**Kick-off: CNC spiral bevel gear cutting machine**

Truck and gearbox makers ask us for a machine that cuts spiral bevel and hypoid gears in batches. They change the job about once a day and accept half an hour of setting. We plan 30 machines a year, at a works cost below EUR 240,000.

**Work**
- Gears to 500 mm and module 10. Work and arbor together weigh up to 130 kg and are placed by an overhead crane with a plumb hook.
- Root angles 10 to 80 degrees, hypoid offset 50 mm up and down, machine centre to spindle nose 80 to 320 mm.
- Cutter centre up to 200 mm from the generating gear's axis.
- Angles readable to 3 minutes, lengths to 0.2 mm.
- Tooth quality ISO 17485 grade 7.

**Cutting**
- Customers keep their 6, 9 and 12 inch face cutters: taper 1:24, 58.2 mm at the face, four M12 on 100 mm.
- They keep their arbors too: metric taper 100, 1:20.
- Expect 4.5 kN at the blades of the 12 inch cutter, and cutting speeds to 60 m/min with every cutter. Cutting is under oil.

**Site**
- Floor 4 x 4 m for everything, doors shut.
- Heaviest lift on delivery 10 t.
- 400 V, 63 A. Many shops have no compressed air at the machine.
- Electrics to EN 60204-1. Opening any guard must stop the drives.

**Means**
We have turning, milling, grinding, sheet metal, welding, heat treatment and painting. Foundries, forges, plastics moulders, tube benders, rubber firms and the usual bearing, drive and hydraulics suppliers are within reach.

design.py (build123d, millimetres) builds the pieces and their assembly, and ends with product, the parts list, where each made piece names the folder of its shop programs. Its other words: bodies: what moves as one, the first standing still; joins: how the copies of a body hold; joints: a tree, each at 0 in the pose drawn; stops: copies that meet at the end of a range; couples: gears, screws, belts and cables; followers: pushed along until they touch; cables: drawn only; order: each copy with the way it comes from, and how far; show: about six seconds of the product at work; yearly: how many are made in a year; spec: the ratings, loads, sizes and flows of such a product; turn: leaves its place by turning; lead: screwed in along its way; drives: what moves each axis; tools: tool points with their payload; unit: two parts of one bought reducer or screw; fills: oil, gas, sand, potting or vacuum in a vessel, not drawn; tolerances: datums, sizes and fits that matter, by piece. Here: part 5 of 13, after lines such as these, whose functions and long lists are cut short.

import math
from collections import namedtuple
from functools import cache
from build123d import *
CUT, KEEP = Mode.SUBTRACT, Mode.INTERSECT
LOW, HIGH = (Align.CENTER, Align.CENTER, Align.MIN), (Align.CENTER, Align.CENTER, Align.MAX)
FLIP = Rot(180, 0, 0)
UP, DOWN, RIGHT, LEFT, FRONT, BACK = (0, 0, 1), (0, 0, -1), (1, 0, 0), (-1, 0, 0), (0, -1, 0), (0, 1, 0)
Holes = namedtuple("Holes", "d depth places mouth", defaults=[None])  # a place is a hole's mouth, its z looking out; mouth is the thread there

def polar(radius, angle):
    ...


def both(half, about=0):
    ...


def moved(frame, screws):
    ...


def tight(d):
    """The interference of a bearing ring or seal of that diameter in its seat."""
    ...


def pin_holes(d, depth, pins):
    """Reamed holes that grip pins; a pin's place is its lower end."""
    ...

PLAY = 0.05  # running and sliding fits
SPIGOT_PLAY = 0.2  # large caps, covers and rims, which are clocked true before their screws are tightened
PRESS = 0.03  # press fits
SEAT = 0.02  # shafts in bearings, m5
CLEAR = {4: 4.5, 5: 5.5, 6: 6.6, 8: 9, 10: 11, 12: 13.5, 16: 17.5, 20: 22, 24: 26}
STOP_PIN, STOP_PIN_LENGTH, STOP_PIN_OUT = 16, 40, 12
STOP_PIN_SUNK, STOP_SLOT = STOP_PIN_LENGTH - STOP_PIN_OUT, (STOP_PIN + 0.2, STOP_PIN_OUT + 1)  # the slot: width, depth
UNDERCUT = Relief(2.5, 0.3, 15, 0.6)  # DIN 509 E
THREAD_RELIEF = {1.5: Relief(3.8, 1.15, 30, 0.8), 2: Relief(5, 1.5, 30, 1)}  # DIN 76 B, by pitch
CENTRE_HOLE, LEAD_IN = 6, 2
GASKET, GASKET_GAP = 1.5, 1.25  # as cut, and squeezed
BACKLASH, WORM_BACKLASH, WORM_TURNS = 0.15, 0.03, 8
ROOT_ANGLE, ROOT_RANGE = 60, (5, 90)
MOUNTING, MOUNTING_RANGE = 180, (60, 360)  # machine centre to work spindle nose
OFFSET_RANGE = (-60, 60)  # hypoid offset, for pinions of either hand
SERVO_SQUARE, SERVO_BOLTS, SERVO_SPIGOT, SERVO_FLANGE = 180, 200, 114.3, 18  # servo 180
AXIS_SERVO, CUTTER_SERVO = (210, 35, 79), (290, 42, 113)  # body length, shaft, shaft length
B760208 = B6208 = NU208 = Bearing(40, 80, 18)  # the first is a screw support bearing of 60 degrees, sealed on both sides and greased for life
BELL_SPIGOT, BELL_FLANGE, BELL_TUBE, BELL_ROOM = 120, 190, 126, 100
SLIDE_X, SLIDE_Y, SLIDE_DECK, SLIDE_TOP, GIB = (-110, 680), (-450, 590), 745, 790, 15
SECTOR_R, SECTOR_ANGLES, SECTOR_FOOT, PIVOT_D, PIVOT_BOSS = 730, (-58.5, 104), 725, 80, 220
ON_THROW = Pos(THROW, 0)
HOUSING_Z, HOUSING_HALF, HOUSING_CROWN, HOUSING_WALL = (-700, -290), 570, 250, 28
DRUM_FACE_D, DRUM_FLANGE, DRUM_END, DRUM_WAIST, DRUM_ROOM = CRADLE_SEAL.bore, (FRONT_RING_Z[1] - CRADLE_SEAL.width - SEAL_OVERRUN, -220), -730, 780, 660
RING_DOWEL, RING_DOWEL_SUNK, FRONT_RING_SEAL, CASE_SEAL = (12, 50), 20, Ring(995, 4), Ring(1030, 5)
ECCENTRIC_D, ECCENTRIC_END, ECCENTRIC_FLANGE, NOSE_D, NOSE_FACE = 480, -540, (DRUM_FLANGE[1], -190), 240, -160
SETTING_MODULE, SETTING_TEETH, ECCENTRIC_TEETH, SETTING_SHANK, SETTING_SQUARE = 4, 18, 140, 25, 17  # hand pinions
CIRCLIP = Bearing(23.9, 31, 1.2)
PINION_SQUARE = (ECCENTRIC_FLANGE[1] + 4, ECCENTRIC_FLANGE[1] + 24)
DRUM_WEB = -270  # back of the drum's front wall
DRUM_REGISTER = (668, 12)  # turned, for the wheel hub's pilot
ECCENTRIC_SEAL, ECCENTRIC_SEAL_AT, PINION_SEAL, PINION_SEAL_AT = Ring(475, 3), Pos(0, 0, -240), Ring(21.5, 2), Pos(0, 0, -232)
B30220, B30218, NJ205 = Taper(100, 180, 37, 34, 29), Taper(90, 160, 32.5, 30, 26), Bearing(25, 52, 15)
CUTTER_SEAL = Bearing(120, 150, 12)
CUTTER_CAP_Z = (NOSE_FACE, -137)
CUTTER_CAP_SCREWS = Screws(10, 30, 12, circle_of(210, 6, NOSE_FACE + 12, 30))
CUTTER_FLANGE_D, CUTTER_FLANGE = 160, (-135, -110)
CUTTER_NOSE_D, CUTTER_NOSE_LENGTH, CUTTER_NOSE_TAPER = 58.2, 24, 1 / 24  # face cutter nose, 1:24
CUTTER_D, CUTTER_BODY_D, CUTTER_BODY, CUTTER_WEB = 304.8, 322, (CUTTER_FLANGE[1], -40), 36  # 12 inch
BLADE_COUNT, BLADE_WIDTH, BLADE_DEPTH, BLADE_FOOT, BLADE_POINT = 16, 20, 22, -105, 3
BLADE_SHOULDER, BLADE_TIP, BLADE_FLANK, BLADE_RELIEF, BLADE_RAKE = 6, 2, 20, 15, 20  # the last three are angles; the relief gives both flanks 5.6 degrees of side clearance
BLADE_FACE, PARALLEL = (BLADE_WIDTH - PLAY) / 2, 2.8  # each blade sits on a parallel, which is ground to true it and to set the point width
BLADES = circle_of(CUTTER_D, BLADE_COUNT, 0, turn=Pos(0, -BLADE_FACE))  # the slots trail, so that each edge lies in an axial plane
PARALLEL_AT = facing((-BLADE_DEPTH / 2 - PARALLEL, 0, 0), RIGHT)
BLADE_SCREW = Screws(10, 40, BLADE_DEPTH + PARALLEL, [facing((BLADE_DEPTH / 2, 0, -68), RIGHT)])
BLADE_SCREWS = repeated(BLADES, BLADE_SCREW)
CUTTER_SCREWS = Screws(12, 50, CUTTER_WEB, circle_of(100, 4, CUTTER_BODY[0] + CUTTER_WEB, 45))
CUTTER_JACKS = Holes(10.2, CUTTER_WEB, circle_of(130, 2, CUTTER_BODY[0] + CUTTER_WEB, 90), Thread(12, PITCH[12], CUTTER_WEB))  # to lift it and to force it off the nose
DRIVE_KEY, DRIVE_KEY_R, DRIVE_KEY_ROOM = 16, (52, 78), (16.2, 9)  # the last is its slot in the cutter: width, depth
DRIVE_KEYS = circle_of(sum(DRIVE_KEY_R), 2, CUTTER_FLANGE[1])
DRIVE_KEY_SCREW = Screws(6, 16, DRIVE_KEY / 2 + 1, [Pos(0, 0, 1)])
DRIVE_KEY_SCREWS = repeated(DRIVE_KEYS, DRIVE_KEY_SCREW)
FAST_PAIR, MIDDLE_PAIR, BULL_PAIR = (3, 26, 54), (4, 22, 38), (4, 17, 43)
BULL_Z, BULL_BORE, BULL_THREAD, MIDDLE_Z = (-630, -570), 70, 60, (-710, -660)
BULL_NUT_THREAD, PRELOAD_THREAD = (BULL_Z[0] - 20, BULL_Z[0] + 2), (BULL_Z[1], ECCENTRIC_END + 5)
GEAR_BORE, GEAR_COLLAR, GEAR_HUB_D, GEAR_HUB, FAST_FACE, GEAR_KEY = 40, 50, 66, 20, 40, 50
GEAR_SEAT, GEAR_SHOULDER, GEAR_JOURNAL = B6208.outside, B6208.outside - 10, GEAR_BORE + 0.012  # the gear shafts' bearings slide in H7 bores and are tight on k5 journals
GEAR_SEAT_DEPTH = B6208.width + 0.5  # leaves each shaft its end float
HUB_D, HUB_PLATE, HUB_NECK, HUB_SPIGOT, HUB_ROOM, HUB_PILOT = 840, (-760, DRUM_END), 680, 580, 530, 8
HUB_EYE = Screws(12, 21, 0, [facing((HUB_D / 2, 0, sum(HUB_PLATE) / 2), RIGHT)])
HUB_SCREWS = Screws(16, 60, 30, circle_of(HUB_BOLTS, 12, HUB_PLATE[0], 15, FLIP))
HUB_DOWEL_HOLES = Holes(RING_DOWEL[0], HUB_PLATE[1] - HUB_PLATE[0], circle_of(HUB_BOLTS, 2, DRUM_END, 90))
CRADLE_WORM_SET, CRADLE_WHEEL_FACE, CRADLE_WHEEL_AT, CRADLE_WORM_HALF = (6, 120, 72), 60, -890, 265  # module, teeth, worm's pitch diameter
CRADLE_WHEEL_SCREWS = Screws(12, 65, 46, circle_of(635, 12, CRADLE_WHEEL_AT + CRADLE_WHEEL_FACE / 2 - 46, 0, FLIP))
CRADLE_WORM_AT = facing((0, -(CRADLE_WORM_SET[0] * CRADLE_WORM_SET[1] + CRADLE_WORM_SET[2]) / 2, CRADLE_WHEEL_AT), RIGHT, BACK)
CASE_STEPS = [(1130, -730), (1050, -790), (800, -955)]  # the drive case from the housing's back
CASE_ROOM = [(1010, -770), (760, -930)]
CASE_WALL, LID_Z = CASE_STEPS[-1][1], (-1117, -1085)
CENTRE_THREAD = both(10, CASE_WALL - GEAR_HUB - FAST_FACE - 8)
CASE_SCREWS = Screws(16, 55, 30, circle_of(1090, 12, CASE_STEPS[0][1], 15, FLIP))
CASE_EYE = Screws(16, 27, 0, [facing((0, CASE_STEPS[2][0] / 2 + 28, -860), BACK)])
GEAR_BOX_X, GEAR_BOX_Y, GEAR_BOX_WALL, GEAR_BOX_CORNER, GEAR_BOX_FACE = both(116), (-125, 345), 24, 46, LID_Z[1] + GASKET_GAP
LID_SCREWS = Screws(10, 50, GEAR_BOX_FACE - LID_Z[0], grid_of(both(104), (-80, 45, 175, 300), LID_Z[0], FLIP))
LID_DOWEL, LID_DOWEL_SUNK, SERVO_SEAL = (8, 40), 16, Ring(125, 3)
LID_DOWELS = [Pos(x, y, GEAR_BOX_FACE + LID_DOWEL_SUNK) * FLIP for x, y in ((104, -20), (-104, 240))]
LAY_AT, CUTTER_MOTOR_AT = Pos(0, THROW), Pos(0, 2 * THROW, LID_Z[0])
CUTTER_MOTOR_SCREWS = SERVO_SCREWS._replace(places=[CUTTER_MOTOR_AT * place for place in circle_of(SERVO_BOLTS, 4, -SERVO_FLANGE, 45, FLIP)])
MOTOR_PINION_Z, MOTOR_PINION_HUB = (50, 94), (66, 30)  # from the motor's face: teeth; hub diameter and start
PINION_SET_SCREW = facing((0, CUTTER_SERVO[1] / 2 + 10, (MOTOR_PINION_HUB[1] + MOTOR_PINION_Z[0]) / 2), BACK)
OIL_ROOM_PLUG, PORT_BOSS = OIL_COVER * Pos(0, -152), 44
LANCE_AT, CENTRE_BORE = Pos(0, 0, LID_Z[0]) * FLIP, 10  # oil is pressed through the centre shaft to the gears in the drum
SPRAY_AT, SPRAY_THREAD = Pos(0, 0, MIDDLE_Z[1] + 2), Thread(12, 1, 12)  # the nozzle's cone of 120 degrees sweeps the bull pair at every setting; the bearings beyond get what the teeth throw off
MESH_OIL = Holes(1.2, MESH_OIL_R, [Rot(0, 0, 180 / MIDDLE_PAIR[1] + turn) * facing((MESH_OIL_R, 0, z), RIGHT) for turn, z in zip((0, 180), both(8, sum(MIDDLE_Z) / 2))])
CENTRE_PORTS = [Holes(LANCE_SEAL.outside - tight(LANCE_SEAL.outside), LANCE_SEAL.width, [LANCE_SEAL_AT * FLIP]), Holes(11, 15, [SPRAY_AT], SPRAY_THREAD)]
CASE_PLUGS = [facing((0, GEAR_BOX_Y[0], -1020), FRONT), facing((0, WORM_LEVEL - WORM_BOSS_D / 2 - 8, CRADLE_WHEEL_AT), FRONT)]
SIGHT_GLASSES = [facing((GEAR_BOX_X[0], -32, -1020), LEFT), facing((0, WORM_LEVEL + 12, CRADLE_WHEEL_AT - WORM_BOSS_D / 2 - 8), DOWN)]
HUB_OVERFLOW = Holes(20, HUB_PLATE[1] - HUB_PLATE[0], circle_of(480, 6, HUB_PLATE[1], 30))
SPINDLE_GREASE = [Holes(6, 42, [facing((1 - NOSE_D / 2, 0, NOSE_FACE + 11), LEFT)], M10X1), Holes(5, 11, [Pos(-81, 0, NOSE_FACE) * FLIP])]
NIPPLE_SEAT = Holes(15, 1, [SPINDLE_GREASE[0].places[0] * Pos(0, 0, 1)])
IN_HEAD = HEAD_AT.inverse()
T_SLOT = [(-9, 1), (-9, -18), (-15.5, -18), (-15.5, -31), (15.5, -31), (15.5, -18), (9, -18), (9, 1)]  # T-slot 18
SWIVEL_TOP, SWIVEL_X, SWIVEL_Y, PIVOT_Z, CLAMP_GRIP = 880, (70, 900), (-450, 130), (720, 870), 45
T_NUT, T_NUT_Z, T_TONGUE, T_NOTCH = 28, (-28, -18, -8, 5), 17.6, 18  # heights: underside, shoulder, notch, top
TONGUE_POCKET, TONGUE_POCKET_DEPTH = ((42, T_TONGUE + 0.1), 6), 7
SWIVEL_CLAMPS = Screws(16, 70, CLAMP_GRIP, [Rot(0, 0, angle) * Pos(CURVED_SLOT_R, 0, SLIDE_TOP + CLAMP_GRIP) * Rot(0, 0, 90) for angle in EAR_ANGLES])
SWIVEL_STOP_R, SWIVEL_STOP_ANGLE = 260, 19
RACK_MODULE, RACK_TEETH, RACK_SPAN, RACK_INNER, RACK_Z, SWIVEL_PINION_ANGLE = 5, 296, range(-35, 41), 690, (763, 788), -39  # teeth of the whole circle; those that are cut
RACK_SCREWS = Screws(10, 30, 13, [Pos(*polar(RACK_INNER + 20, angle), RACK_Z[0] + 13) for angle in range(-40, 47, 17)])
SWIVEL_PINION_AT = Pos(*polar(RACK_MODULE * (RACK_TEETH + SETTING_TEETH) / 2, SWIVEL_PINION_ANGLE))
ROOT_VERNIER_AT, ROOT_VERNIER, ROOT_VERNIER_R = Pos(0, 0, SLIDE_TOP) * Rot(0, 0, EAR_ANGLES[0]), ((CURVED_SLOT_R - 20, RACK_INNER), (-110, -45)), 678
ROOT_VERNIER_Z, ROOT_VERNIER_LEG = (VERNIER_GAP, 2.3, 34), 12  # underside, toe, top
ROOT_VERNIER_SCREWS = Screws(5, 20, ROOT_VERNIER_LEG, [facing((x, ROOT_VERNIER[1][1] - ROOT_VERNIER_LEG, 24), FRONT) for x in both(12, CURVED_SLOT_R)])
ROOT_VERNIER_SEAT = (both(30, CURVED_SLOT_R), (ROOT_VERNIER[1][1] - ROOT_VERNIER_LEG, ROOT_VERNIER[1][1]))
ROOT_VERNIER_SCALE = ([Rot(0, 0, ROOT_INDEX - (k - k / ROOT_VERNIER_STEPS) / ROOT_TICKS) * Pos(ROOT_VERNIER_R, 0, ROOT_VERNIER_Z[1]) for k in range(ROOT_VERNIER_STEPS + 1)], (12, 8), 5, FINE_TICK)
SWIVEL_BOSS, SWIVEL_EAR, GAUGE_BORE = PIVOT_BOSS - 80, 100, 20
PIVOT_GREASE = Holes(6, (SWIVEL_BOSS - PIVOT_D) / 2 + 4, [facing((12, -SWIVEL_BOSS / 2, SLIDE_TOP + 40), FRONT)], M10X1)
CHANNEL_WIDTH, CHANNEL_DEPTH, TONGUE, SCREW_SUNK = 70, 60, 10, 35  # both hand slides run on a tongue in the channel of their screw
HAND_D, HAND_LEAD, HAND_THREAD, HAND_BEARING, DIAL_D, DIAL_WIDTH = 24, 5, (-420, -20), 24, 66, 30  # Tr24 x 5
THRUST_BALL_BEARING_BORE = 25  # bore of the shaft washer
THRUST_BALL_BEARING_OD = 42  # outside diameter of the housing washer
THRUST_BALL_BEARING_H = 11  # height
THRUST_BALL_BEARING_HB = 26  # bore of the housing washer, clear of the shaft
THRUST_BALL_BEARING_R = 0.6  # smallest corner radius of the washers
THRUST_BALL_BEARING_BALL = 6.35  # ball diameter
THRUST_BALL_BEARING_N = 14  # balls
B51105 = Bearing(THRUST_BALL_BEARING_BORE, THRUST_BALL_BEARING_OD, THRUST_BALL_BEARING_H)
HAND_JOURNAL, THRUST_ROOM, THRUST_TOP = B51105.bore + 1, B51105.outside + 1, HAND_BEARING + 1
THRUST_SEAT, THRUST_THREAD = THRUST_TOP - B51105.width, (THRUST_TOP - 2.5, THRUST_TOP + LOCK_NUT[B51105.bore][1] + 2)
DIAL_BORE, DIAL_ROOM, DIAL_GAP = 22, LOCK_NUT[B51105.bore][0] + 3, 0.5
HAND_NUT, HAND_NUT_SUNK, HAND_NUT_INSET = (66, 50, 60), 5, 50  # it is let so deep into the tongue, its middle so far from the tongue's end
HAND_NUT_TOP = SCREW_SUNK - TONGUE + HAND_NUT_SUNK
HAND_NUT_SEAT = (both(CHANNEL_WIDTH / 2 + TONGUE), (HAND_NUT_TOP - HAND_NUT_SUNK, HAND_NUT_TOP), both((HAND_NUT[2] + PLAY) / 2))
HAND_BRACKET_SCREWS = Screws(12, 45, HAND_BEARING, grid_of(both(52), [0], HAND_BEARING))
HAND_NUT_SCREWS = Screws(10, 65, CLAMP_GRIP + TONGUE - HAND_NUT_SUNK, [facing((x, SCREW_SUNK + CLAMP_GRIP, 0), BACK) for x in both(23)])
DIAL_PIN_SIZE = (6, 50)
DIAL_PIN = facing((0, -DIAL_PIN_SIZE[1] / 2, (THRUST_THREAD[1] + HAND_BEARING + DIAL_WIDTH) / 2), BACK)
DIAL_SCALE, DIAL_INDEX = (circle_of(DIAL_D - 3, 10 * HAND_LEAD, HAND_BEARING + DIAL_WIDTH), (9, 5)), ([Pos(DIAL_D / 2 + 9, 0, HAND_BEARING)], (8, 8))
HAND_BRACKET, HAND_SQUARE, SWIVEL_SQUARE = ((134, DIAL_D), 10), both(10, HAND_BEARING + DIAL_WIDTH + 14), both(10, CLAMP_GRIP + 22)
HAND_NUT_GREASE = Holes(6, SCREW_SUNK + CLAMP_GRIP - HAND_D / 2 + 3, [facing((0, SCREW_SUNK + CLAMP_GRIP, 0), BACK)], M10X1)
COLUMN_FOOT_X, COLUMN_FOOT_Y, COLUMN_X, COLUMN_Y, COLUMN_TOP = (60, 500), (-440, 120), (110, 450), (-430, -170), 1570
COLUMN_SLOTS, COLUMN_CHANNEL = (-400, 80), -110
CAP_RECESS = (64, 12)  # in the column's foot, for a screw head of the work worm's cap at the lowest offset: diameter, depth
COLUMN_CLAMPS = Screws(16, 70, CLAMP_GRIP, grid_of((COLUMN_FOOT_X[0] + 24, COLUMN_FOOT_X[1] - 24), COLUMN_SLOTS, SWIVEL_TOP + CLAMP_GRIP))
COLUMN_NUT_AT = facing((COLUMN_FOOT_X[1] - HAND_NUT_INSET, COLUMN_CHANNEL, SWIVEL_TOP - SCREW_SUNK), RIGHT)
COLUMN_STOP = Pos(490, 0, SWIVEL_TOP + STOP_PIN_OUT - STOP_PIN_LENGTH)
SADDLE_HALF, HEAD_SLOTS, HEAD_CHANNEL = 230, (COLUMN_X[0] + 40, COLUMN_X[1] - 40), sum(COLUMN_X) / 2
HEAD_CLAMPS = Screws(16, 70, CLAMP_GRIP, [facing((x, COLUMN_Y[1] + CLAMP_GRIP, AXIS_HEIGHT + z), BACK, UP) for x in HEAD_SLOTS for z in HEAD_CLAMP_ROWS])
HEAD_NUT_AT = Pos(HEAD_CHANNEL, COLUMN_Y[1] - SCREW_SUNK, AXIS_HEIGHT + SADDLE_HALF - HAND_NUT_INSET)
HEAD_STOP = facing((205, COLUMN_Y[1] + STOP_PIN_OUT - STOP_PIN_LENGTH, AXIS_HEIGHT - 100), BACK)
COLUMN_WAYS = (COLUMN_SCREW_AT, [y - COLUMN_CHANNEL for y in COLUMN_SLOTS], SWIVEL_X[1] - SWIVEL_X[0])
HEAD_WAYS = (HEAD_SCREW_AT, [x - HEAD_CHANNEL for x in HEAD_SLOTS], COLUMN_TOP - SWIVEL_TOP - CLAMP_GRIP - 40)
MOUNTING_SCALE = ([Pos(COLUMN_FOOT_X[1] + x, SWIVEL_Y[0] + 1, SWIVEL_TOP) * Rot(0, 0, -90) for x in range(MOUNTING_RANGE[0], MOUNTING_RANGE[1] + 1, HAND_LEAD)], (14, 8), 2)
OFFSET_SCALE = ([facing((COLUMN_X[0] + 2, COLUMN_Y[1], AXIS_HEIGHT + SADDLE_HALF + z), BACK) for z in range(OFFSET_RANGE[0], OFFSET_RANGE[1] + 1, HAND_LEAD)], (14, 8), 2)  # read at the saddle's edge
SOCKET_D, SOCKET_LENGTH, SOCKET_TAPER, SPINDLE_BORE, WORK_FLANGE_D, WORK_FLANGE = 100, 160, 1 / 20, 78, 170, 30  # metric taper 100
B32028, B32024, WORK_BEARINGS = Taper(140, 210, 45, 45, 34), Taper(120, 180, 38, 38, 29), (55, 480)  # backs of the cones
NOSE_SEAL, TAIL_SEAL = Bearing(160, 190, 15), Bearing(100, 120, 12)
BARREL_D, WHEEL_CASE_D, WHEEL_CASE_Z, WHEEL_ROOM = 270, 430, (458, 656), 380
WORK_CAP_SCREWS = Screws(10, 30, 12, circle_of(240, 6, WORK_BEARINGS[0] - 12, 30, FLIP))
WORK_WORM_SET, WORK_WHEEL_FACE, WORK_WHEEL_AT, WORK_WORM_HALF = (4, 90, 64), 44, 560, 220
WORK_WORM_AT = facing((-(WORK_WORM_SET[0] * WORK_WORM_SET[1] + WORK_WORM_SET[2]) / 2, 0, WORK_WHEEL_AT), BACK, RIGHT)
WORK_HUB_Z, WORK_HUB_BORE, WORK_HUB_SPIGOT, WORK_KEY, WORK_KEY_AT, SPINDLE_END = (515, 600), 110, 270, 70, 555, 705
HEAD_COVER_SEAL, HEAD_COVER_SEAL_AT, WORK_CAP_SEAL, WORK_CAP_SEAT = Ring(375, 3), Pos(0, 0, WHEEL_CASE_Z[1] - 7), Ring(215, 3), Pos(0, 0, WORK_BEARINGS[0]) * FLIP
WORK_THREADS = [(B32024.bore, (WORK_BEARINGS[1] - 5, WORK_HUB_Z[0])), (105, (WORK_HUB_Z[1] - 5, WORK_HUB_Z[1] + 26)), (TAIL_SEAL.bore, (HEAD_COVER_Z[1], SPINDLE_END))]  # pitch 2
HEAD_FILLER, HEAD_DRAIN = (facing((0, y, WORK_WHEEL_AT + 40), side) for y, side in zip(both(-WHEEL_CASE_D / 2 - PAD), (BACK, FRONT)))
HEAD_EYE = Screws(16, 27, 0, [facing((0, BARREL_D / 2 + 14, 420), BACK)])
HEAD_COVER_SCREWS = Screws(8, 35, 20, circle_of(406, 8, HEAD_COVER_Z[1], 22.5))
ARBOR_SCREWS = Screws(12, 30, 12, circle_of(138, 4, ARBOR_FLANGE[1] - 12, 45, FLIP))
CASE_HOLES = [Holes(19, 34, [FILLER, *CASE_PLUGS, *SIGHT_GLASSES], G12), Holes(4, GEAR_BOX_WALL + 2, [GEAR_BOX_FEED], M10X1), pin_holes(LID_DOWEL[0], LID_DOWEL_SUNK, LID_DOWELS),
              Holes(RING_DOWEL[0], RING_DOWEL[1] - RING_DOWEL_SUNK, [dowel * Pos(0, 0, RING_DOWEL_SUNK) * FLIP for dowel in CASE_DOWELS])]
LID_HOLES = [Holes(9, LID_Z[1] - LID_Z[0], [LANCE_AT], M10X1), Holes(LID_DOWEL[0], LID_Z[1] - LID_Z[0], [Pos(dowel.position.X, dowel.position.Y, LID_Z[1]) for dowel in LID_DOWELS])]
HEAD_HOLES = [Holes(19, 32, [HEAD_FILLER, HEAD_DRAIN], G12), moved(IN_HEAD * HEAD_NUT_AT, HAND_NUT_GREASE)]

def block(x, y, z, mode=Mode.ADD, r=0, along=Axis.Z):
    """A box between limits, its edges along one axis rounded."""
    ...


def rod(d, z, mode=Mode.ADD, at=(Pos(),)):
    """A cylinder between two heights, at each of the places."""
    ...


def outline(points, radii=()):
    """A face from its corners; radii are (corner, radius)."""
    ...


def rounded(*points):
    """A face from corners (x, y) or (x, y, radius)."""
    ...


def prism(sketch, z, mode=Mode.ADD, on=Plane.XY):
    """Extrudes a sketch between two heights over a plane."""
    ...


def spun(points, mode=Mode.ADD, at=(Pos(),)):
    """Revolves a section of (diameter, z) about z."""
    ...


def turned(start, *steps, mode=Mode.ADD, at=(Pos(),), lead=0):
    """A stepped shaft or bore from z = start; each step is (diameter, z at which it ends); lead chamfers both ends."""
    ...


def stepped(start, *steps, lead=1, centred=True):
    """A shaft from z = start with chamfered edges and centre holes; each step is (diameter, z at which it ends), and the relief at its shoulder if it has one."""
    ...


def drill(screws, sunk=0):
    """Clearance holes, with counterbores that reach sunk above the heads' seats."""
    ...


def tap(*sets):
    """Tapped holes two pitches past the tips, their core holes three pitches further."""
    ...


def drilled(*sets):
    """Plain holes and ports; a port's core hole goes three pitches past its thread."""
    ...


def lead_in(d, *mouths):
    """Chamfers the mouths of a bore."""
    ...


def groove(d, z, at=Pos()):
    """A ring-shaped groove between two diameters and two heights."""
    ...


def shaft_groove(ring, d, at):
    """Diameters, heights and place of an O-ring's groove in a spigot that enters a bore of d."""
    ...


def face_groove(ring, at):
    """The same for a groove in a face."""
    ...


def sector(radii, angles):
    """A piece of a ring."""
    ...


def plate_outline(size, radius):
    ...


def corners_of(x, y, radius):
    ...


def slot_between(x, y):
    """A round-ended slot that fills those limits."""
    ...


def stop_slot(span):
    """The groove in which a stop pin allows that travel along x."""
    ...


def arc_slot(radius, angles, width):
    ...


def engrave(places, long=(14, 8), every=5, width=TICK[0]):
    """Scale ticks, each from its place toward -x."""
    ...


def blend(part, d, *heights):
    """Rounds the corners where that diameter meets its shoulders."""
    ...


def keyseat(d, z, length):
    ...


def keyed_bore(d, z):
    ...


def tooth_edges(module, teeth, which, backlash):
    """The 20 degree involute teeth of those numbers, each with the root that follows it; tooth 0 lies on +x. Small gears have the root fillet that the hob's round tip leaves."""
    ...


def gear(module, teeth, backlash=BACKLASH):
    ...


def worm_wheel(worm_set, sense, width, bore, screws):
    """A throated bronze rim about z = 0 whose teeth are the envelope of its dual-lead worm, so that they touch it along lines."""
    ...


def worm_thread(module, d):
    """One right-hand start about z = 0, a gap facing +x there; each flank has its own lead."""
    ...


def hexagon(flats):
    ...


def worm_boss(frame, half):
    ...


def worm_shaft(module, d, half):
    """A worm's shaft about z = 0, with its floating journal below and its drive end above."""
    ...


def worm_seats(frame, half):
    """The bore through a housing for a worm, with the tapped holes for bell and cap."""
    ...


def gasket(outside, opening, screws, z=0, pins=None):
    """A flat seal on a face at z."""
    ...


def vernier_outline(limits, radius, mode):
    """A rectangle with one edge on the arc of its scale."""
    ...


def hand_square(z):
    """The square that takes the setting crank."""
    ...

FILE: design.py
def make_eccentric_pinion():
    face, clip = ECCENTRIC_FLANGE[0] + PLAY, DRUM_WEB - PLAY
    with BuildPart() as pinion:
        turned(clip - 6, (SETTING_SHANK - PLAY, face), (22, PINION_SQUARE[1]), lead=1)
        groove((CIRCLIP.bore, SETTING_SHANK), (clip - CIRCLIP.width - 2 * PLAY, clip))
        groove(*shaft_groove(PINION_SEAL, SETTING_SHANK, PINION_SEAL_AT))
        hand_square(PINION_SQUARE)
        prism(gear(SETTING_MODULE, SETTING_TEETH), (face, ECCENTRIC_FLANGE[1]))
    return pinion.part


def cutter_nose(length, inside=0):
    return [(inside, CUTTER_FLANGE[1]), (CUTTER_NOSE_D, CUTTER_FLANGE[1]), (CUTTER_NOSE_D - length * CUTTER_NOSE_TAPER, CUTTER_FLANGE[1] + length), (inside, CUTTER_FLANGE[1] + length)]


def drive_key_slots(width):
    """The limits in x and y of the slots for the two drive keys, round beyond the keys' ends."""
    return [(both((DRIVE_KEY_R[1] - DRIVE_KEY_R[0] + width) / 2 + 2, key.position.X), both(width / 2)) for key in DRIVE_KEYS]

def make_cutter_spindle():
    with BuildPart() as spindle:
        stepped(BULL_NUT_THREAD[0], (BULL_THREAD, BULL_NUT_THREAD[1], THREAD_RELIEF[2]), (BULL_BORE, BULL_Z[1], UNDERCUT), (B30218.bore, PRELOAD_THREAD[1], THREAD_RELIEF[2]),
                (B30218.bore + SEAT, ECCENTRIC_END + B30218.width + 8, UNDERCUT), (B30220.bore - 4, NOSE_FACE - B30220.width), (B30220.bore + SEAT, NOSE_FACE, UNDERCUT),
                (CUTTER_SEAL.bore, CUTTER_FLANGE[0], UNDERCUT), (CUTTER_FLANGE_D, CUTTER_FLANGE[1]), (CUTTER_NOSE_D - 3, CUTTER_FLANGE[1] + CUTTER_NOSE_LENGTH + 3), lead=1.5)
        spun(cutter_nose(CUTTER_NOSE_LENGTH, 2 * CENTRE_HOLE))
        keyseat(BULL_BORE, sum(BULL_Z) / 2, GEAR_KEY)
        for x, y in drive_key_slots(DRIVE_KEY):
            prism(slot_between(x, y), (CUTTER_FLANGE[1] - DRIVE_KEY / 2, CUTTER_FLANGE[1]), CUT)
        tap(CUTTER_SCREWS, DRIVE_KEY_SCREWS)
    return spindle.part


@cache
def make_drive_key():
    with BuildPart() as key:
        Box(DRIVE_KEY_R[1] - DRIVE_KEY_R[0], DRIVE_KEY - PLAY / 2, DRIVE_KEY)
        chamfer(key.edges().group_by(Axis.Z)[-1], 1)
        drill(DRIVE_KEY_SCREW, DRIVE_KEY)
    return key.part


def make_cutter_spindle_cap():
    with BuildPart() as cap:
        turned(CUTTER_CAP_Z[0] - 5, (B30220.outside - SPIGOT_PLAY, CUTTER_CAP_Z[0]), (NOSE_D, CUTTER_CAP_Z[1]), lead=1.5)
        turned(CUTTER_CAP_Z[0] - 5, (B30220.outside - 10, CUTTER_CAP_Z[0] + 3), (CUTTER_SEAL.bore + 4, CUTTER_CAP_Z[1] - CUTTER_SEAL.width), (CUTTER_SEAL.outside - tight(CUTTER_SEAL.outside), CUTTER_CAP_Z[1]), mode=CUT, lead=1)
        drill(CUTTER_CAP_SCREWS, 12)
        drilled(NIPPLE_SEAT, *SPINDLE_GREASE)
    return cap.part


def make_cutter_body():
    back, face = CUTTER_BODY
    with BuildPart() as body:
        turned(back, (CUTTER_BODY_D, face), lead=2)
        spun([(0, back + CUTTER_WEB), (170, back + CUTTER_WEB), (220, face), (0, face)], CUT)
        spun(cutter_nose(CUTTER_WEB), CUT)
        lead_in(CUTTER_NOSE_D, Pos(0, 0, back) * FLIP)
        with Locations(*[blade * Pos(-PARALLEL / 2, 0, back) for blade in BLADES]):
            Box(BLADE_DEPTH + PARALLEL, BLADE_WIDTH, face - back, align=LOW, mode=CUT)
        for x, y in drive_key_slots(DRIVE_KEY_ROOM[0]):
            prism(slot_between(x, y), (back, back + DRIVE_KEY_ROOM[1]), CUT)
        tap(BLADE_SCREWS)
        drill(CUTTER_SCREWS)
        drilled(CUTTER_JACKS)
    return body.part


def blade_tip(side):
    return sorted((side * (BLADE_POINT / 2 - BLADE_TIP), side * BLADE_POINT / 2))


def rake_face(side):
    """The plane through a blade's edge that gives it its side rake."""
    (across, up), rake = polar(1, BLADE_FLANK), math.tan(math.radians(BLADE_RAKE))
    return Plane((side * BLADE_POINT / 2, BLADE_FACE, 0), z_dir=(-side * across * rake, 1, -up * rake))


def blade(side):
    """A blade that cuts with its outer (1) or inner (-1) flank; the face at +y cuts, tip and flanks fall away behind it, and a shoulder sets its height."""
    half, flank, (inner, outer), face = BLADE_DEPTH / 2, math.tan(math.radians(BLADE_FLANK)), blade_tip(side), BLADE_FACE
    section = [(-half - 5, (-half - 5 - inner) / flank), (inner, 0), (outer, 0), (half + 5, (outer - half - 5) / flank), (half + 5, BLADE_FOOT - 5), (-half - 5, BLADE_FOOT - 5)]
    with BuildPart() as gash:
        block(both(half + 1), (-face, face + 1), (CUTTER_BODY[1], 1))
        split(bisect_by=rake_face(side))
    with BuildPart() as tool:
        block(both(half), both(face), (BLADE_FOOT, 0))
        block(both(half), (-face - BLADE_SHOULDER, face), (CUTTER_BODY[1], 0))
        extrude(Plane.XZ.offset(-face) * outline(section), 2 * BLADE_WIDTH, dir=(0, -1, -math.tan(math.radians(BLADE_RELIEF))), mode=KEEP)
        add(gash.part, mode=CUT)
        drill(BLADE_SCREW)
    return tool.part


@cache
def make_outer_blade():
    return blade(1)


@cache
def make_inner_blade():
    return blade(-1)


@cache
def make_blade_parallel(thickness=PARALLEL):
    with BuildPart() as parallel:
        block(both(BLADE_WIDTH / 2 - 0.3), (BLADE_FOOT, CUTTER_BODY[1]), (0, thickness), r=1)
        rod(CLEAR[BLADE_SCREW.d], (-BLADE_SCREW.grip, 0), CUT, moved(PARALLEL_AT.inverse(), BLADE_SCREW).places)
    return parallel.part


def make_bull_gear():
    with BuildPart() as wheel:
        prism(gear(BULL_PAIR[0], BULL_PAIR[2]), BULL_Z)
        keyed_bore(BULL_BORE, BULL_Z)
    return wheel.part


def wider(z):
    """A pinion's face, for its wheel's."""
    return z[0] - 2, z[1] + 2


def make_throw_shaft():
    """On the eccentric's axis: takes the drive from the centre shaft to the bull gear."""
    with BuildPart() as shaft:
        stepped(DRUM_END - B6208.width, (GEAR_JOURNAL, MIDDLE_Z[1], UNDERCUT), (GEAR_COLLAR, BULL_Z[1]), (NJ205.bore + 7, ECCENTRIC_END), (NJ205.bore + SEAT, ECCENTRIC_END + NJ205.width, UNDERCUT))
        prism(gear(*BULL_PAIR[:2]), wider(BULL_Z))
        blend(shaft, GEAR_COLLAR, wider(BULL_Z)[0])
        blend(shaft, NJ205.bore + 7, wider(BULL_Z)[1])
        keyseat(GEAR_BORE, (DRUM_END + MIDDLE_Z[1]) / 2, GEAR_KEY)
    return shaft.part


def hubbed_gear(module, teeth, face):
    """A keyed wheel whose hub stands on z = 0."""
    with BuildPart() as wheel:
        prism(gear(module, teeth), (GEAR_HUB, GEAR_HUB + face))
        spun([(0, 0), (GEAR_COLLAR + 2, 0), (GEAR_HUB_D, 2), (GEAR_HUB_D, GEAR_HUB), (0, GEAR_HUB)])  # bevelled clear of the bearing's outer ring
        blend(wheel, GEAR_HUB_D, GEAR_HUB)
        keyed_bore(GEAR_BORE, (0, GEAR_HUB + face))
    return wheel.part


def make_middle_gear():
    return hubbed_gear(MIDDLE_PAIR[0], MIDDLE_PAIR[2], MIDDLE_Z[1] - MIDDLE_Z[0])


@cache
def make_fast_gear():
    return hubbed_gear(FAST_PAIR[0], FAST_PAIR[2], FAST_FACE)


def make_centre_shaft():
    """On the cradle's axis, so that the gears stay in mesh while it rolls."""
    with BuildPart() as shaft:
        stepped(CENTRE_THREAD[0], (GEAR_BORE, CENTRE_THREAD[1], THREAD_RELIEF[1.5]), (GEAR_JOURNAL, DRUM_END, UNDERCUT), (GEAR_COLLAR, MIDDLE_Z[0]), centred=False)
        near, far = CASE_WALL + B6208.width + 6, DRUM_END - B6208.width - 6  # eased between the bearings
        spun([(GEAR_BORE + 1, near), (GEAR_BORE - 1, near + 4), (GEAR_BORE - 1, far - 4), (GEAR_BORE + 1, far)], CUT)
        prism(gear(*MIDDLE_PAIR[:2]), wider(MIDDLE_Z))
        blend(shaft, GEAR_COLLAR, wider(MIDDLE_Z)[0])
        turned(CENTRE_THREAD[0], (CENTRE_BORE, wider(MIDDLE_Z)[1]), mode=CUT)
        drilled(*CENTRE_PORTS, MESH_OIL)
        keyseat(GEAR_BORE, CASE_WALL - (GEAR_HUB + FAST_FACE) / 2, GEAR_KEY)
    return shaft.part


def make_spray_nozzle():
    with BuildPart() as nozzle:
        rod(SPRAY_THREAD.d, (-8, 0))
        prism(hexagon(14), (0, 5))
        spun([(0, -8), (7, -8), (7, 1), (1.2, 3), (1.2, 4), (4.7, 5), (0, 5)], CUT)
    return nozzle.part


def make_centre_sleeve():
    with BuildPart() as sleeve:
        turned(CASE_WALL + B6208.width, (GEAR_COLLAR, DRUM_END - B6208.width), lead=0.5)
        rod(GEAR_BORE + 0.5, (CASE_WALL, DRUM_END), CUT)
    return sleeve.part


def make_lay_shaft():
    length = GEAR_HUB + FAST_FACE
    face = wider((CASE_WALL - length, CASE_WALL - GEAR_HUB))
    with BuildPart() as shaft:
        stepped(LID_Z[1] - B6208.width, (GEAR_JOURNAL, LID_Z[1] + length, UNDERCUT), (GEAR_COLLAR, CASE_WALL), (GEAR_JOURNAL, CASE_WALL + B6208.width, UNDERCUT))
        prism(gear(*FAST_PAIR[:2]), face)
        blend(shaft, GEAR_COLLAR, *face)
        keyseat(GEAR_BORE, LID_Z[1] + length / 2, GEAR_KEY)
    return shaft.part


def make_motor_pinion():
    with BuildPart() as pinion:
        prism(gear(*FAST_PAIR[:2]), MOTOR_PINION_Z)
        rod(MOTOR_PINION_HUB[0], (MOTOR_PINION_HUB[1], MOTOR_PINION_Z[0]))
        blend(pinion, MOTOR_PINION_HUB[0], MOTOR_PINION_Z[0])
        keyed_bore(CUTTER_SERVO[1], (MOTOR_PINION_HUB[1], MOTOR_PINION_Z[1]))
        rod(8, (-15, 5), CUT, [PINION_SET_SCREW])
    return pinion.part


def hub_casting():
    seat = CRADLE_WHEEL_AT + CRADLE_WHEEL_FACE / 2
    with BuildPart() as hub:
        turned(seat - 40, (HUB_SPIGOT - SPIGOT_PLAY, seat), (HUB_NECK, seat + 36), (HUB_SPIGOT + 10, HUB_PLATE[0]), (HUB_D, DRUM_END), (DRUM_REGISTER[0] - PLAY, DRUM_END + HUB_PILOT), lead=2)
        rod(HUB_ROOM, (seat - 40, HUB_PLATE[0]), CUT)
        rod(DRUM_REGISTER[0] - 48, (DRUM_END, DRUM_END + HUB_PILOT), CUT)
    return hub.part


def make_wheel_hub():
    """Closes the drum, clamps the preload ring against the rear bearing and carries the worm wheel."""
    with BuildPart() as hub:
        add(hub_casting())
        turned(HUB_PLATE[0], (GEAR_SHOULDER, DRUM_END - GEAR_SEAT_DEPTH), (GEAR_SEAT, DRUM_END), mode=CUT, at=[Pos(), ON_THROW])
        drill(HUB_SCREWS)
        drilled(HUB_OVERFLOW, HUB_DOWEL_HOLES)
        tap(CRADLE_WHEEL_SCREWS, HUB_EYE)
    return hub.part


def make_cradle_worm_wheel():
    return worm_wheel(CRADLE_WORM_SET, 1, CRADLE_WHEEL_FACE, HUB_SPIGOT, moved(Pos(0, 0, -CRADLE_WHEEL_AT), CRADLE_WHEEL_SCREWS))


def make_cradle_worm():
    module, _, d = CRADLE_WORM_SET
    with BuildPart() as worm:
        worm_thread(module, d)
        worm_shaft(module, d, CRADLE_WORM_HALF)
    return worm.part


def gear_box_outline(inset=0):
    return rounded(*corners_of(*[(low + inset, high - inset) for low, high in (GEAR_BOX_X, GEAR_BOX_Y)], GEAR_BOX_CORNER - inset))


def case_casting(worm_bore=BELL_SPIGOT):
    with BuildPart() as case:
        turned(HOUSING_Z[0], *CASE_STEPS)
        worm_boss(CRADLE_WORM_AT, CRADLE_WORM_HALF)
        prism(gear_box_outline(), (GEAR_BOX_FACE, CASE_WALL))
        rod(PORT_BOSS, (-36, 0), at=[CASE_PLUGS[1], SIGHT_GLASSES[1], *CASE_EYE.places])
        turned(HOUSING_Z[0], *CASE_ROOM, mode=CUT)
        prism(gear_box_outline(GEAR_BOX_WALL), (GEAR_BOX_FACE, CASE_WALL), CUT)
        rod(worm_bore, both(CRADLE_WORM_HALF), CUT, [CRADLE_WORM_AT])
    return case.part


def make_drive_case():
    """Shuts the housing's back: worm wheel and worm run in its front room, the first two spur pairs in the rear one."""
    with BuildPart() as case:
        add(case_casting())
        turned(CASE_WALL, (GEAR_SEAT, CASE_WALL + GEAR_SEAT_DEPTH), (GEAR_SHOULDER, CASE_ROOM[-1][1]), mode=CUT, at=[Pos(), LAY_AT])
        worm_seats(CRADLE_WORM_AT, CRADLE_WORM_HALF)
        groove(*face_groove(CASE_SEAL, Pos(0, 0, HOUSING_Z[0])))
        drill(CASE_SCREWS)
        drilled(*CASE_HOLES)
        tap(LID_SCREWS, CASE_EYE)
    return case.part


def make_gear_lid():
    with BuildPart() as lid:
        prism(gear_box_outline(), LID_Z)
        turned(LID_Z[1] - B6208.width - 2, (GEAR_SHOULDER, LID_Z[1] - B6208.width), (GEAR_SEAT, LID_Z[1]), mode=CUT, at=[LAY_AT])
        turned(0, (SERVO_SPIGOT, LID_Z[1] - LID_Z[0]), mode=CUT, at=[CUTTER_MOTOR_AT], lead=0.5)
        groove(*face_groove(SERVO_SEAL, CUTTER_MOTOR_AT * FLIP))
        drill(LID_SCREWS)
        drilled(*LID_HOLES)
        tap(CUTTER_MOTOR_SCREWS)  # blind, as they lie outside the O-ring
    return lid.part


def make_gear_lid_gasket():
    pins = Holes(LID_DOWEL[0] + 1, LID_DOWEL[1], [dowel * FLIP for dowel in LID_DOWELS])
    return gasket(gear_box_outline(), gear_box_outline(GEAR_BOX_WALL), LID_SCREWS, GEAR_BOX_FACE - GASKET, pins)


# ================================================================ swivel and column
def make_pivot():
    with BuildPart() as pivot:
        turned(PIVOT_Z[0], (PIVOT_D + 2 * PRESS, SLIDE_TOP - 1), (PIVOT_D - PLAY, PIVOT_Z[1]), lead=2)
        rod(GAUGE_BORE, PIVOT_Z, CUT)  # takes the gauge that finds the machine centre
    return pivot.part


def rack_angles():
    """The rack ends in the middle of a gap."""
    return [360 * tooth / RACK_TEETH for tooth in (RACK_SPAN[0] - 0.5, RACK_SPAN[-1] + 0.5)]


def make_curved_rack():
    teeth = Wire(tooth_edges(RACK_MODULE, RACK_TEETH, [RACK_SPAN[0] - 1, *RACK_SPAN], BACKLASH))
    with BuildPart() as rack:
        with BuildSketch(Plane.XY.offset(RACK_Z[0])):
            with BuildLine():
                add(teeth)
                Polyline(teeth @ 0, (0, 0), teeth @ 1)
            make_face()
        extrude(amount=RACK_Z[1] - RACK_Z[0], dir=UP)
        prism(sector((RACK_INNER, 2 * RACK_INNER), rack_angles()), RACK_Z, KEEP)
        drill(RACK_SCREWS, 15)
    return rack.part


def hand_slide_sections(slots):
    """The channel and the T-slots of a hand slide, in its screw's frame."""
    channel = [corner[:2] for corner in corners_of(both(CHANNEL_WIDTH / 2), (-CHANNEL_DEPTH, 1), 0)]
    return [[(across + x, SCREW_SUNK + y) for x, y in section] for across, section in [(0, channel), *[(slot, T_SLOT) for slot in slots]]]


def hand_slide_ways(screw_at, slots, length):
    for section in hand_slide_sections(slots):
        prism(outline(section), (-length, 0), CUT, Plane(screw_at))
    tap(moved(screw_at, HAND_BRACKET_SCREWS))


def nut_seat(at):
    """The slot across a hand slide's tongue that takes the thrust of its nut, and the holes for the nut's screws."""
    across, depth, along = HAND_NUT_SEAT
    prism(outline([corner[:2] for corner in corners_of(across, depth, 0)]), along, CUT, Plane(at))
    drill(moved(at, HAND_NUT_SCREWS))


def swivel_casting():
    with BuildPart() as swivel:
        block(SWIVEL_X, SWIVEL_Y, (SLIDE_TOP, SWIVEL_TOP), r=20)
        prism(slot_between((-SWIVEL_BOSS / 2, SWIVEL_X[0] + SWIVEL_BOSS), both(SWIVEL_BOSS / 2)), (SLIDE_TOP, SWIVEL_TOP))
        rod(SWIVEL_EAR, (-CLAMP_GRIP, 0), at=SWIVEL_CLAMPS.places)
        rod(SWIVEL_EAR + 10, (SLIDE_TOP, SLIDE_TOP + CLAMP_GRIP), at=[SWIVEL_PINION_AT])
        for x in ((310, 560), (720, 860)):
            block(x, (-350, -185), (SLIDE_TOP, SWIVEL_TOP - 30), CUT, r=25)
    return swivel.part


def swivel_stop_slot():
    return arc_slot(SWIVEL_STOP_R, [SWIVEL_STOP_ANGLE - 90 + end for end in ROOT_RANGE], STOP_SLOT[0])


def make_swivel():
    with BuildPart() as swivel:
        add(swivel_casting())
        hand_slide_ways(*COLUMN_WAYS)
        turned(SLIDE_TOP, (PIVOT_D, SWIVEL_TOP), mode=CUT, lead=LEAD_IN)
        prism(swivel_stop_slot(), (SLIDE_TOP, SLIDE_TOP + STOP_SLOT[1]), CUT)
        rod(SETTING_SHANK, (SLIDE_TOP, SWIVEL_TOP), CUT, [SWIVEL_PINION_AT])
        drilled(pin_holes(STOP_PIN, STOP_PIN_SUNK, [COLUMN_STOP]), PIVOT_GREASE)
        clamp_seats(SWIVEL_CLAMPS)
        prism(outline([corner[:2] for corner in corners_of(*ROOT_VERNIER_SEAT, 0)]), (0, CLAMP_GRIP), CUT, Plane(ROOT_VERNIER_AT))
        tap(moved(ROOT_VERNIER_AT, ROOT_VERNIER_SCREWS))
        engrave(*MOUNTING_SCALE)
    return swivel.part


def make_root_vernier():
    """Screwed to the swivel's front ear; its thin toe lies over the root angle's scale."""
    (x, y), (under, toe, top) = ROOT_VERNIER, ROOT_VERNIER_Z
    with BuildPart() as vernier:
        prism(vernier_outline(ROOT_VERNIER, ROOT_VERNIER_R, KEEP), (under, top))
        block(x, (y[0], y[1] - ROOT_VERNIER_LEG), (toe, top), CUT)
        drill(ROOT_VERNIER_SCREWS)
        engrave(*ROOT_VERNIER_SCALE)
    return vernier.part


def make_swivel_pinion():
    clip = CLAMP_GRIP + PLAY
    with BuildPart() as pinion:
        turned(-10, (SETTING_SHANK + 15, -PLAY), (SETTING_SHANK - PLAY, clip), (CIRCLIP.bore, clip + CIRCLIP.width + 2 * PLAY), (SETTING_SHANK - PLAY, clip + 8), (22, SWIVEL_SQUARE[1]), lead=1)
        hand_square(SWIVEL_SQUARE)
        prism(gear(RACK_MODULE, SETTING_TEETH), [z - SLIDE_TOP for z in RACK_Z])
    return pinion.part


@cache
def make_t_nut():
    """Foot as DIN 508 for T-slot 18; z = 0 is the slotted face. Its tongue reaches into the slide, which draws it along without cocking."""
    (under, shoulder, notch, top), foot = T_NUT_Z, both(T_NUT / 2)
    with BuildPart() as nut:
        block(foot, foot, (under, shoulder))
        block(foot, both(T_TONGUE / 2), (shoulder, top))
        rod(SWIVEL_CLAMPS.d, (under, notch), CUT)
        block(both(T_NOTCH / 2), foot, (notch, top), CUT)
    return nut.part


def clamp_seats(screws):
    """Holes for the clamp screws, and pockets for the T-nuts' tongues."""
    for place in screws.places:
        prism(plate_outline(*TONGUE_POCKET), (-CLAMP_GRIP, TONGUE_POCKET_DEPTH - CLAMP_GRIP), CUT, Plane(place))
    drill(screws)


@cache
def make_setting_screw():
    with BuildPart() as screw:
        stepped(HAND_THREAD[0], (HAND_D, HAND_THREAD[1]), (HAND_D - 6, -10), (HAND_D + 14, -PLAY), (HAND_JOURNAL - PLAY, THRUST_SEAT - 1, UNDERCUT), (B51105.bore, THRUST_THREAD[1]),
                (DIAL_BORE - PLAY, HAND_SQUARE[1]), lead=0)
        chamfer(screw.edges().filter_by_position(Axis.Z, *both(0.1, THRUST_THREAD[1])).filter_by(GeomType.CIRCLE).sort_by(SortBy.RADIUS)[-1], 1)
        chamfer([screw.edges().group_by(Axis.Z)[end].sort_by(SortBy.RADIUS)[-1] for end in (0, -1)], 1.5)
        hand_square(HAND_SQUARE)
        drilled(pin_holes(*DIAL_PIN_SIZE, [DIAL_PIN]))
    return screw.part


@cache
def make_setting_nut():
    width, height, length = HAND_NUT
    with BuildPart() as nut:
        block(both(width / 2), (HAND_NUT_TOP - height, HAND_NUT_TOP), both(length / 2))
        rod(HAND_D, both(length), CUT)
        tap(HAND_NUT_SCREWS)
        drilled(HAND_NUT_GREASE)
    return nut.part


@cache
def make_screw_bracket():
    with BuildPart() as bracket:
        prism(plate_outline(*HAND_BRACKET), (0, HAND_BEARING))
        turned(0, (HAND_JOURNAL, THRUST_SEAT), (THRUST_ROOM, HAND_BEARING), mode=CUT, lead=0.5)
        drill(HAND_BRACKET_SCREWS)
        engrave(*DIAL_INDEX)
    return bracket.part


def thrust_ball_bearing_helper(bore, outside):
    with BuildPart() as washer:
        Cylinder(outside / 2, (THRUST_BALL_BEARING_H - 0.55 * THRUST_BALL_BEARING_BALL) / 2, align=(Align.CENTER, Align.CENTER, Align.MIN))
        Cylinder(bore / 2, THRUST_BALL_BEARING_H, mode=Mode.SUBTRACT)
        fillet(washer.edges().filter_by(GeomType.CIRCLE).group_by(Axis.Z)[0], THRUST_BALL_BEARING_R)
        with Locations((0, 0, THRUST_BALL_BEARING_H / 2 + 0.02 * THRUST_BALL_BEARING_BALL - 0.02)):
            Torus((THRUST_BALL_BEARING_BORE + THRUST_BALL_BEARING_OD) / 4, 0.52 * THRUST_BALL_BEARING_BALL, mode=Mode.SUBTRACT)  # the groove that the balls run in
    return washer.part


def make_thrust_ball_bearing_housing_washer():
    return thrust_ball_bearing_helper(THRUST_BALL_BEARING_HB, THRUST_BALL_BEARING_OD)


def make_thrust_ball_bearing_balls():
    with BuildPart() as balls:
        Cylinder((THRUST_BALL_BEARING_BORE + THRUST_BALL_BEARING_OD) / 4 + 0.58 * THRUST_BALL_BEARING_BALL, 0.35 * THRUST_BALL_BEARING_BALL)  # the cage
        Cylinder((THRUST_BALL_BEARING_BORE + THRUST_BALL_BEARING_OD) / 4 - 0.58 * THRUST_BALL_BEARING_BALL, THRUST_BALL_BEARING_H, mode=Mode.SUBTRACT)
        with PolarLocations((THRUST_BALL_BEARING_BORE + THRUST_BALL_BEARING_OD) / 4, THRUST_BALL_BEARING_N):
            Sphere(THRUST_BALL_BEARING_BALL / 2)
    return Pos(0, 0, THRUST_BALL_BEARING_H / 2) * balls.part


def make_thrust_ball_bearing_shaft_washer():
    return Location((0, 0, THRUST_BALL_BEARING_H), (180, 0, 0)) * thrust_ball_bearing_helper(THRUST_BALL_BEARING_BORE, THRUST_BALL_BEARING_OD - 0.2)


@cache
def make_dial():
    """One tick is 0.1 of travel."""
    with BuildPart() as dial:
        turned(HAND_BEARING + DIAL_GAP, (DIAL_D, HAND_BEARING + DIAL_WIDTH), lead=0.5)
        turned(HAND_BEARING + DIAL_GAP, (DIAL_ROOM, THRUST_THREAD[1]), (DIAL_BORE, HAND_BEARING + DIAL_WIDTH), mode=CUT, lead=0.5)
        rod(DIAL_PIN_SIZE[0], both(DIAL_D), CUT, [DIAL_PIN])
        engrave(*DIAL_SCALE)
    return dial.part

def column_casting():
    deck = SWIVEL_TOP + CLAMP_GRIP
    with BuildPart() as column:
        block(COLUMN_FOOT_X, COLUMN_FOOT_Y, (SWIVEL_TOP, deck), r=12)
        block(COLUMN_FOOT_X, both((CHANNEL_WIDTH - PLAY) / 2, COLUMN_CHANNEL), (SWIVEL_TOP - TONGUE, SWIVEL_TOP))
        prism(rounded((COLUMN_X[0], COLUMN_Y[0], 40), (COLUMN_X[1], COLUMN_Y[0], 40), (COLUMN_X[1], COLUMN_Y[1]), (COLUMN_X[0], COLUMN_Y[1])), (deck, COLUMN_TOP))
        block((COLUMN_X[0] + 24, COLUMN_X[1] - 24), (COLUMN_Y[0] + 24, COLUMN_Y[1] - CHANNEL_DEPTH - 20), (deck, COLUMN_TOP - 24), CUT, r=16)
        for x in both(104, HEAD_CHANNEL):  # the wall is thinner beside the channel
            block(both(42, x), (COLUMN_Y[0] + 24, COLUMN_Y[1] - 48), (deck + 80, COLUMN_TOP - 24), CUT, r=16)
        for z in (1090, 1400):  # core holes, which also take a sling
            block(both(80, HEAD_CHANNEL), both(40, COLUMN_Y[0]), both(90, z), CUT, r=50, along=Axis.Y)
        block(COLUMN_X, (COLUMN_Y[1] - CHANNEL_DEPTH, COLUMN_Y[1] + 30), (deck + 4, deck + 50), CUT, r=12, along=Axis.X)  # the cutters run out here
        rod(CAP_RECESS[0], (deck - CAP_RECESS[1], deck), CUT, [Pos(COLUMN_FOOT_X[1] - 8, WORK_WORM_AT.position.X)])
    return column.part


def make_column():
    with BuildPart() as column:
        add(column_casting())
        hand_slide_ways(*HEAD_WAYS)
        prism(Pos(COLUMN_STOP.position.X - sum(MOUNTING_RANGE) / 2, 0) * stop_slot(MOUNTING_RANGE), (SWIVEL_TOP, SWIVEL_TOP + STOP_SLOT[1]), CUT)
        drilled(pin_holes(STOP_PIN, STOP_PIN_SUNK, [HEAD_STOP]), moved(COLUMN_NUT_AT, HAND_NUT_GREASE))
        clamp_seats(COLUMN_CLAMPS)
        nut_seat(COLUMN_NUT_AT)
        engrave(*OFFSET_SCALE)
    return column.part


# ================================================================ workhead
def workhead_casting():
    (front, rear), face = WORK_BEARINGS, COLUMN_Y[1]
    with BuildPart() as head:
        turned(front, (BARREL_D, WHEEL_CASE_Z[0]), (WHEEL_CASE_D, WHEEL_CASE_Z[1]))
        block((face, face + CLAMP_GRIP), both(SADDLE_HALF), COLUMN_X, r=12, along=Axis.X)
        block((face - TONGUE, face), both(SADDLE_HALF), both((CHANNEL_WIDTH - PLAY) / 2, HEAD_CHANNEL))
        block((face, 0), both(BARREL_D / 2 - 15), COLUMN_X)
        worm_boss(WORK_WORM_AT, WORK_WORM_HALF)
        rod(PORT_BOSS, (-20, 0), at=[HEAD_FILLER, HEAD_DRAIN, *HEAD_EYE.places])
        turned(front, (B32028.outside - tight(B32028.outside), front + B32028.width), (B32028.outside - 18, front + 70), (BARREL_D - 54, rear - 62), (B32024.outside - 16, rear - B32024.width),
               (B32024.outside - tight(B32024.outside), rear), (WHEEL_ROOM, WHEEL_CASE_Z[1]), mode=CUT)
        rod(BELL_SPIGOT, both(WORK_WORM_HALF), CUT, [WORK_WORM_AT])
    return head.part


def make_workhead():
    with BuildPart() as head:
        add(workhead_casting())
        lead_in(B32028.outside, WORK_CAP_SEAT)
        lead_in(B32024.outside, Pos(0, 0, WORK_BEARINGS[1]))
        lead_in(WHEEL_ROOM, Pos(0, 0, WHEEL_CASE_Z[1]))
        groove(*face_groove(WORK_CAP_SEAL, WORK_CAP_SEAT))
        worm_seats(WORK_WORM_AT, WORK_WORM_HALF)
        prism(Pos(0, -sum(OFFSET_RANGE) / 2) * Rot(0, 0, 90) * stop_slot(OFFSET_RANGE), (0, STOP_PIN_SUNK + STOP_SLOT[1]), CUT, Plane(IN_HEAD * HEAD_STOP))
        clamp_seats(moved(IN_HEAD, HEAD_CLAMPS))
        nut_seat(IN_HEAD * HEAD_NUT_AT)
        drilled(*HEAD_HOLES)
        tap(WORK_CAP_SCREWS, HEAD_COVER_SCREWS, HEAD_EYE)
    return head.part


def socket(z):
    return [(0, z[0]), (SOCKET_D - z[0] * SOCKET_TAPER, z[0]), (SOCKET_D - z[1] * SOCKET_TAPER, z[1]), (0, z[1])]


def make_work_spindle():
    (front, rear), (preload, hub_nut, tail) = WORK_BEARINGS, WORK_THREADS
    with BuildPart() as spindle:
        stepped(0, (WORK_FLANGE_D, WORK_FLANGE), (NOSE_SEAL.bore, front, UNDERCUT), (B32028.bore + SEAT, front + B32028.width, UNDERCUT), (B32028.bore - 10, rear - B32024.width - 8),
                (B32024.bore + SEAT, preload[1][0], UNDERCUT), (preload[0], preload[1][1], THREAD_RELIEF[2]), (WORK_HUB_BORE, hub_nut[1][0], UNDERCUT), (hub_nut[0], hub_nut[1][1], THREAD_RELIEF[2]),
                (TAIL_SEAL.bore + SEAT, tail[1][0], UNDERCUT), (tail[0], tail[1][1], THREAD_RELIEF[2]), lead=1.5, centred=False)
        blend(spindle, B32028.bore - 10, front + B32028.width)
        rod(SPINDLE_BORE, (0, SPINDLE_END), CUT)
        spun(socket((0, SOCKET_LENGTH)), CUT)
        keyseat(WORK_HUB_BORE, WORK_KEY_AT, WORK_KEY)
        tap(ARBOR_SCREWS)
    return spindle.part
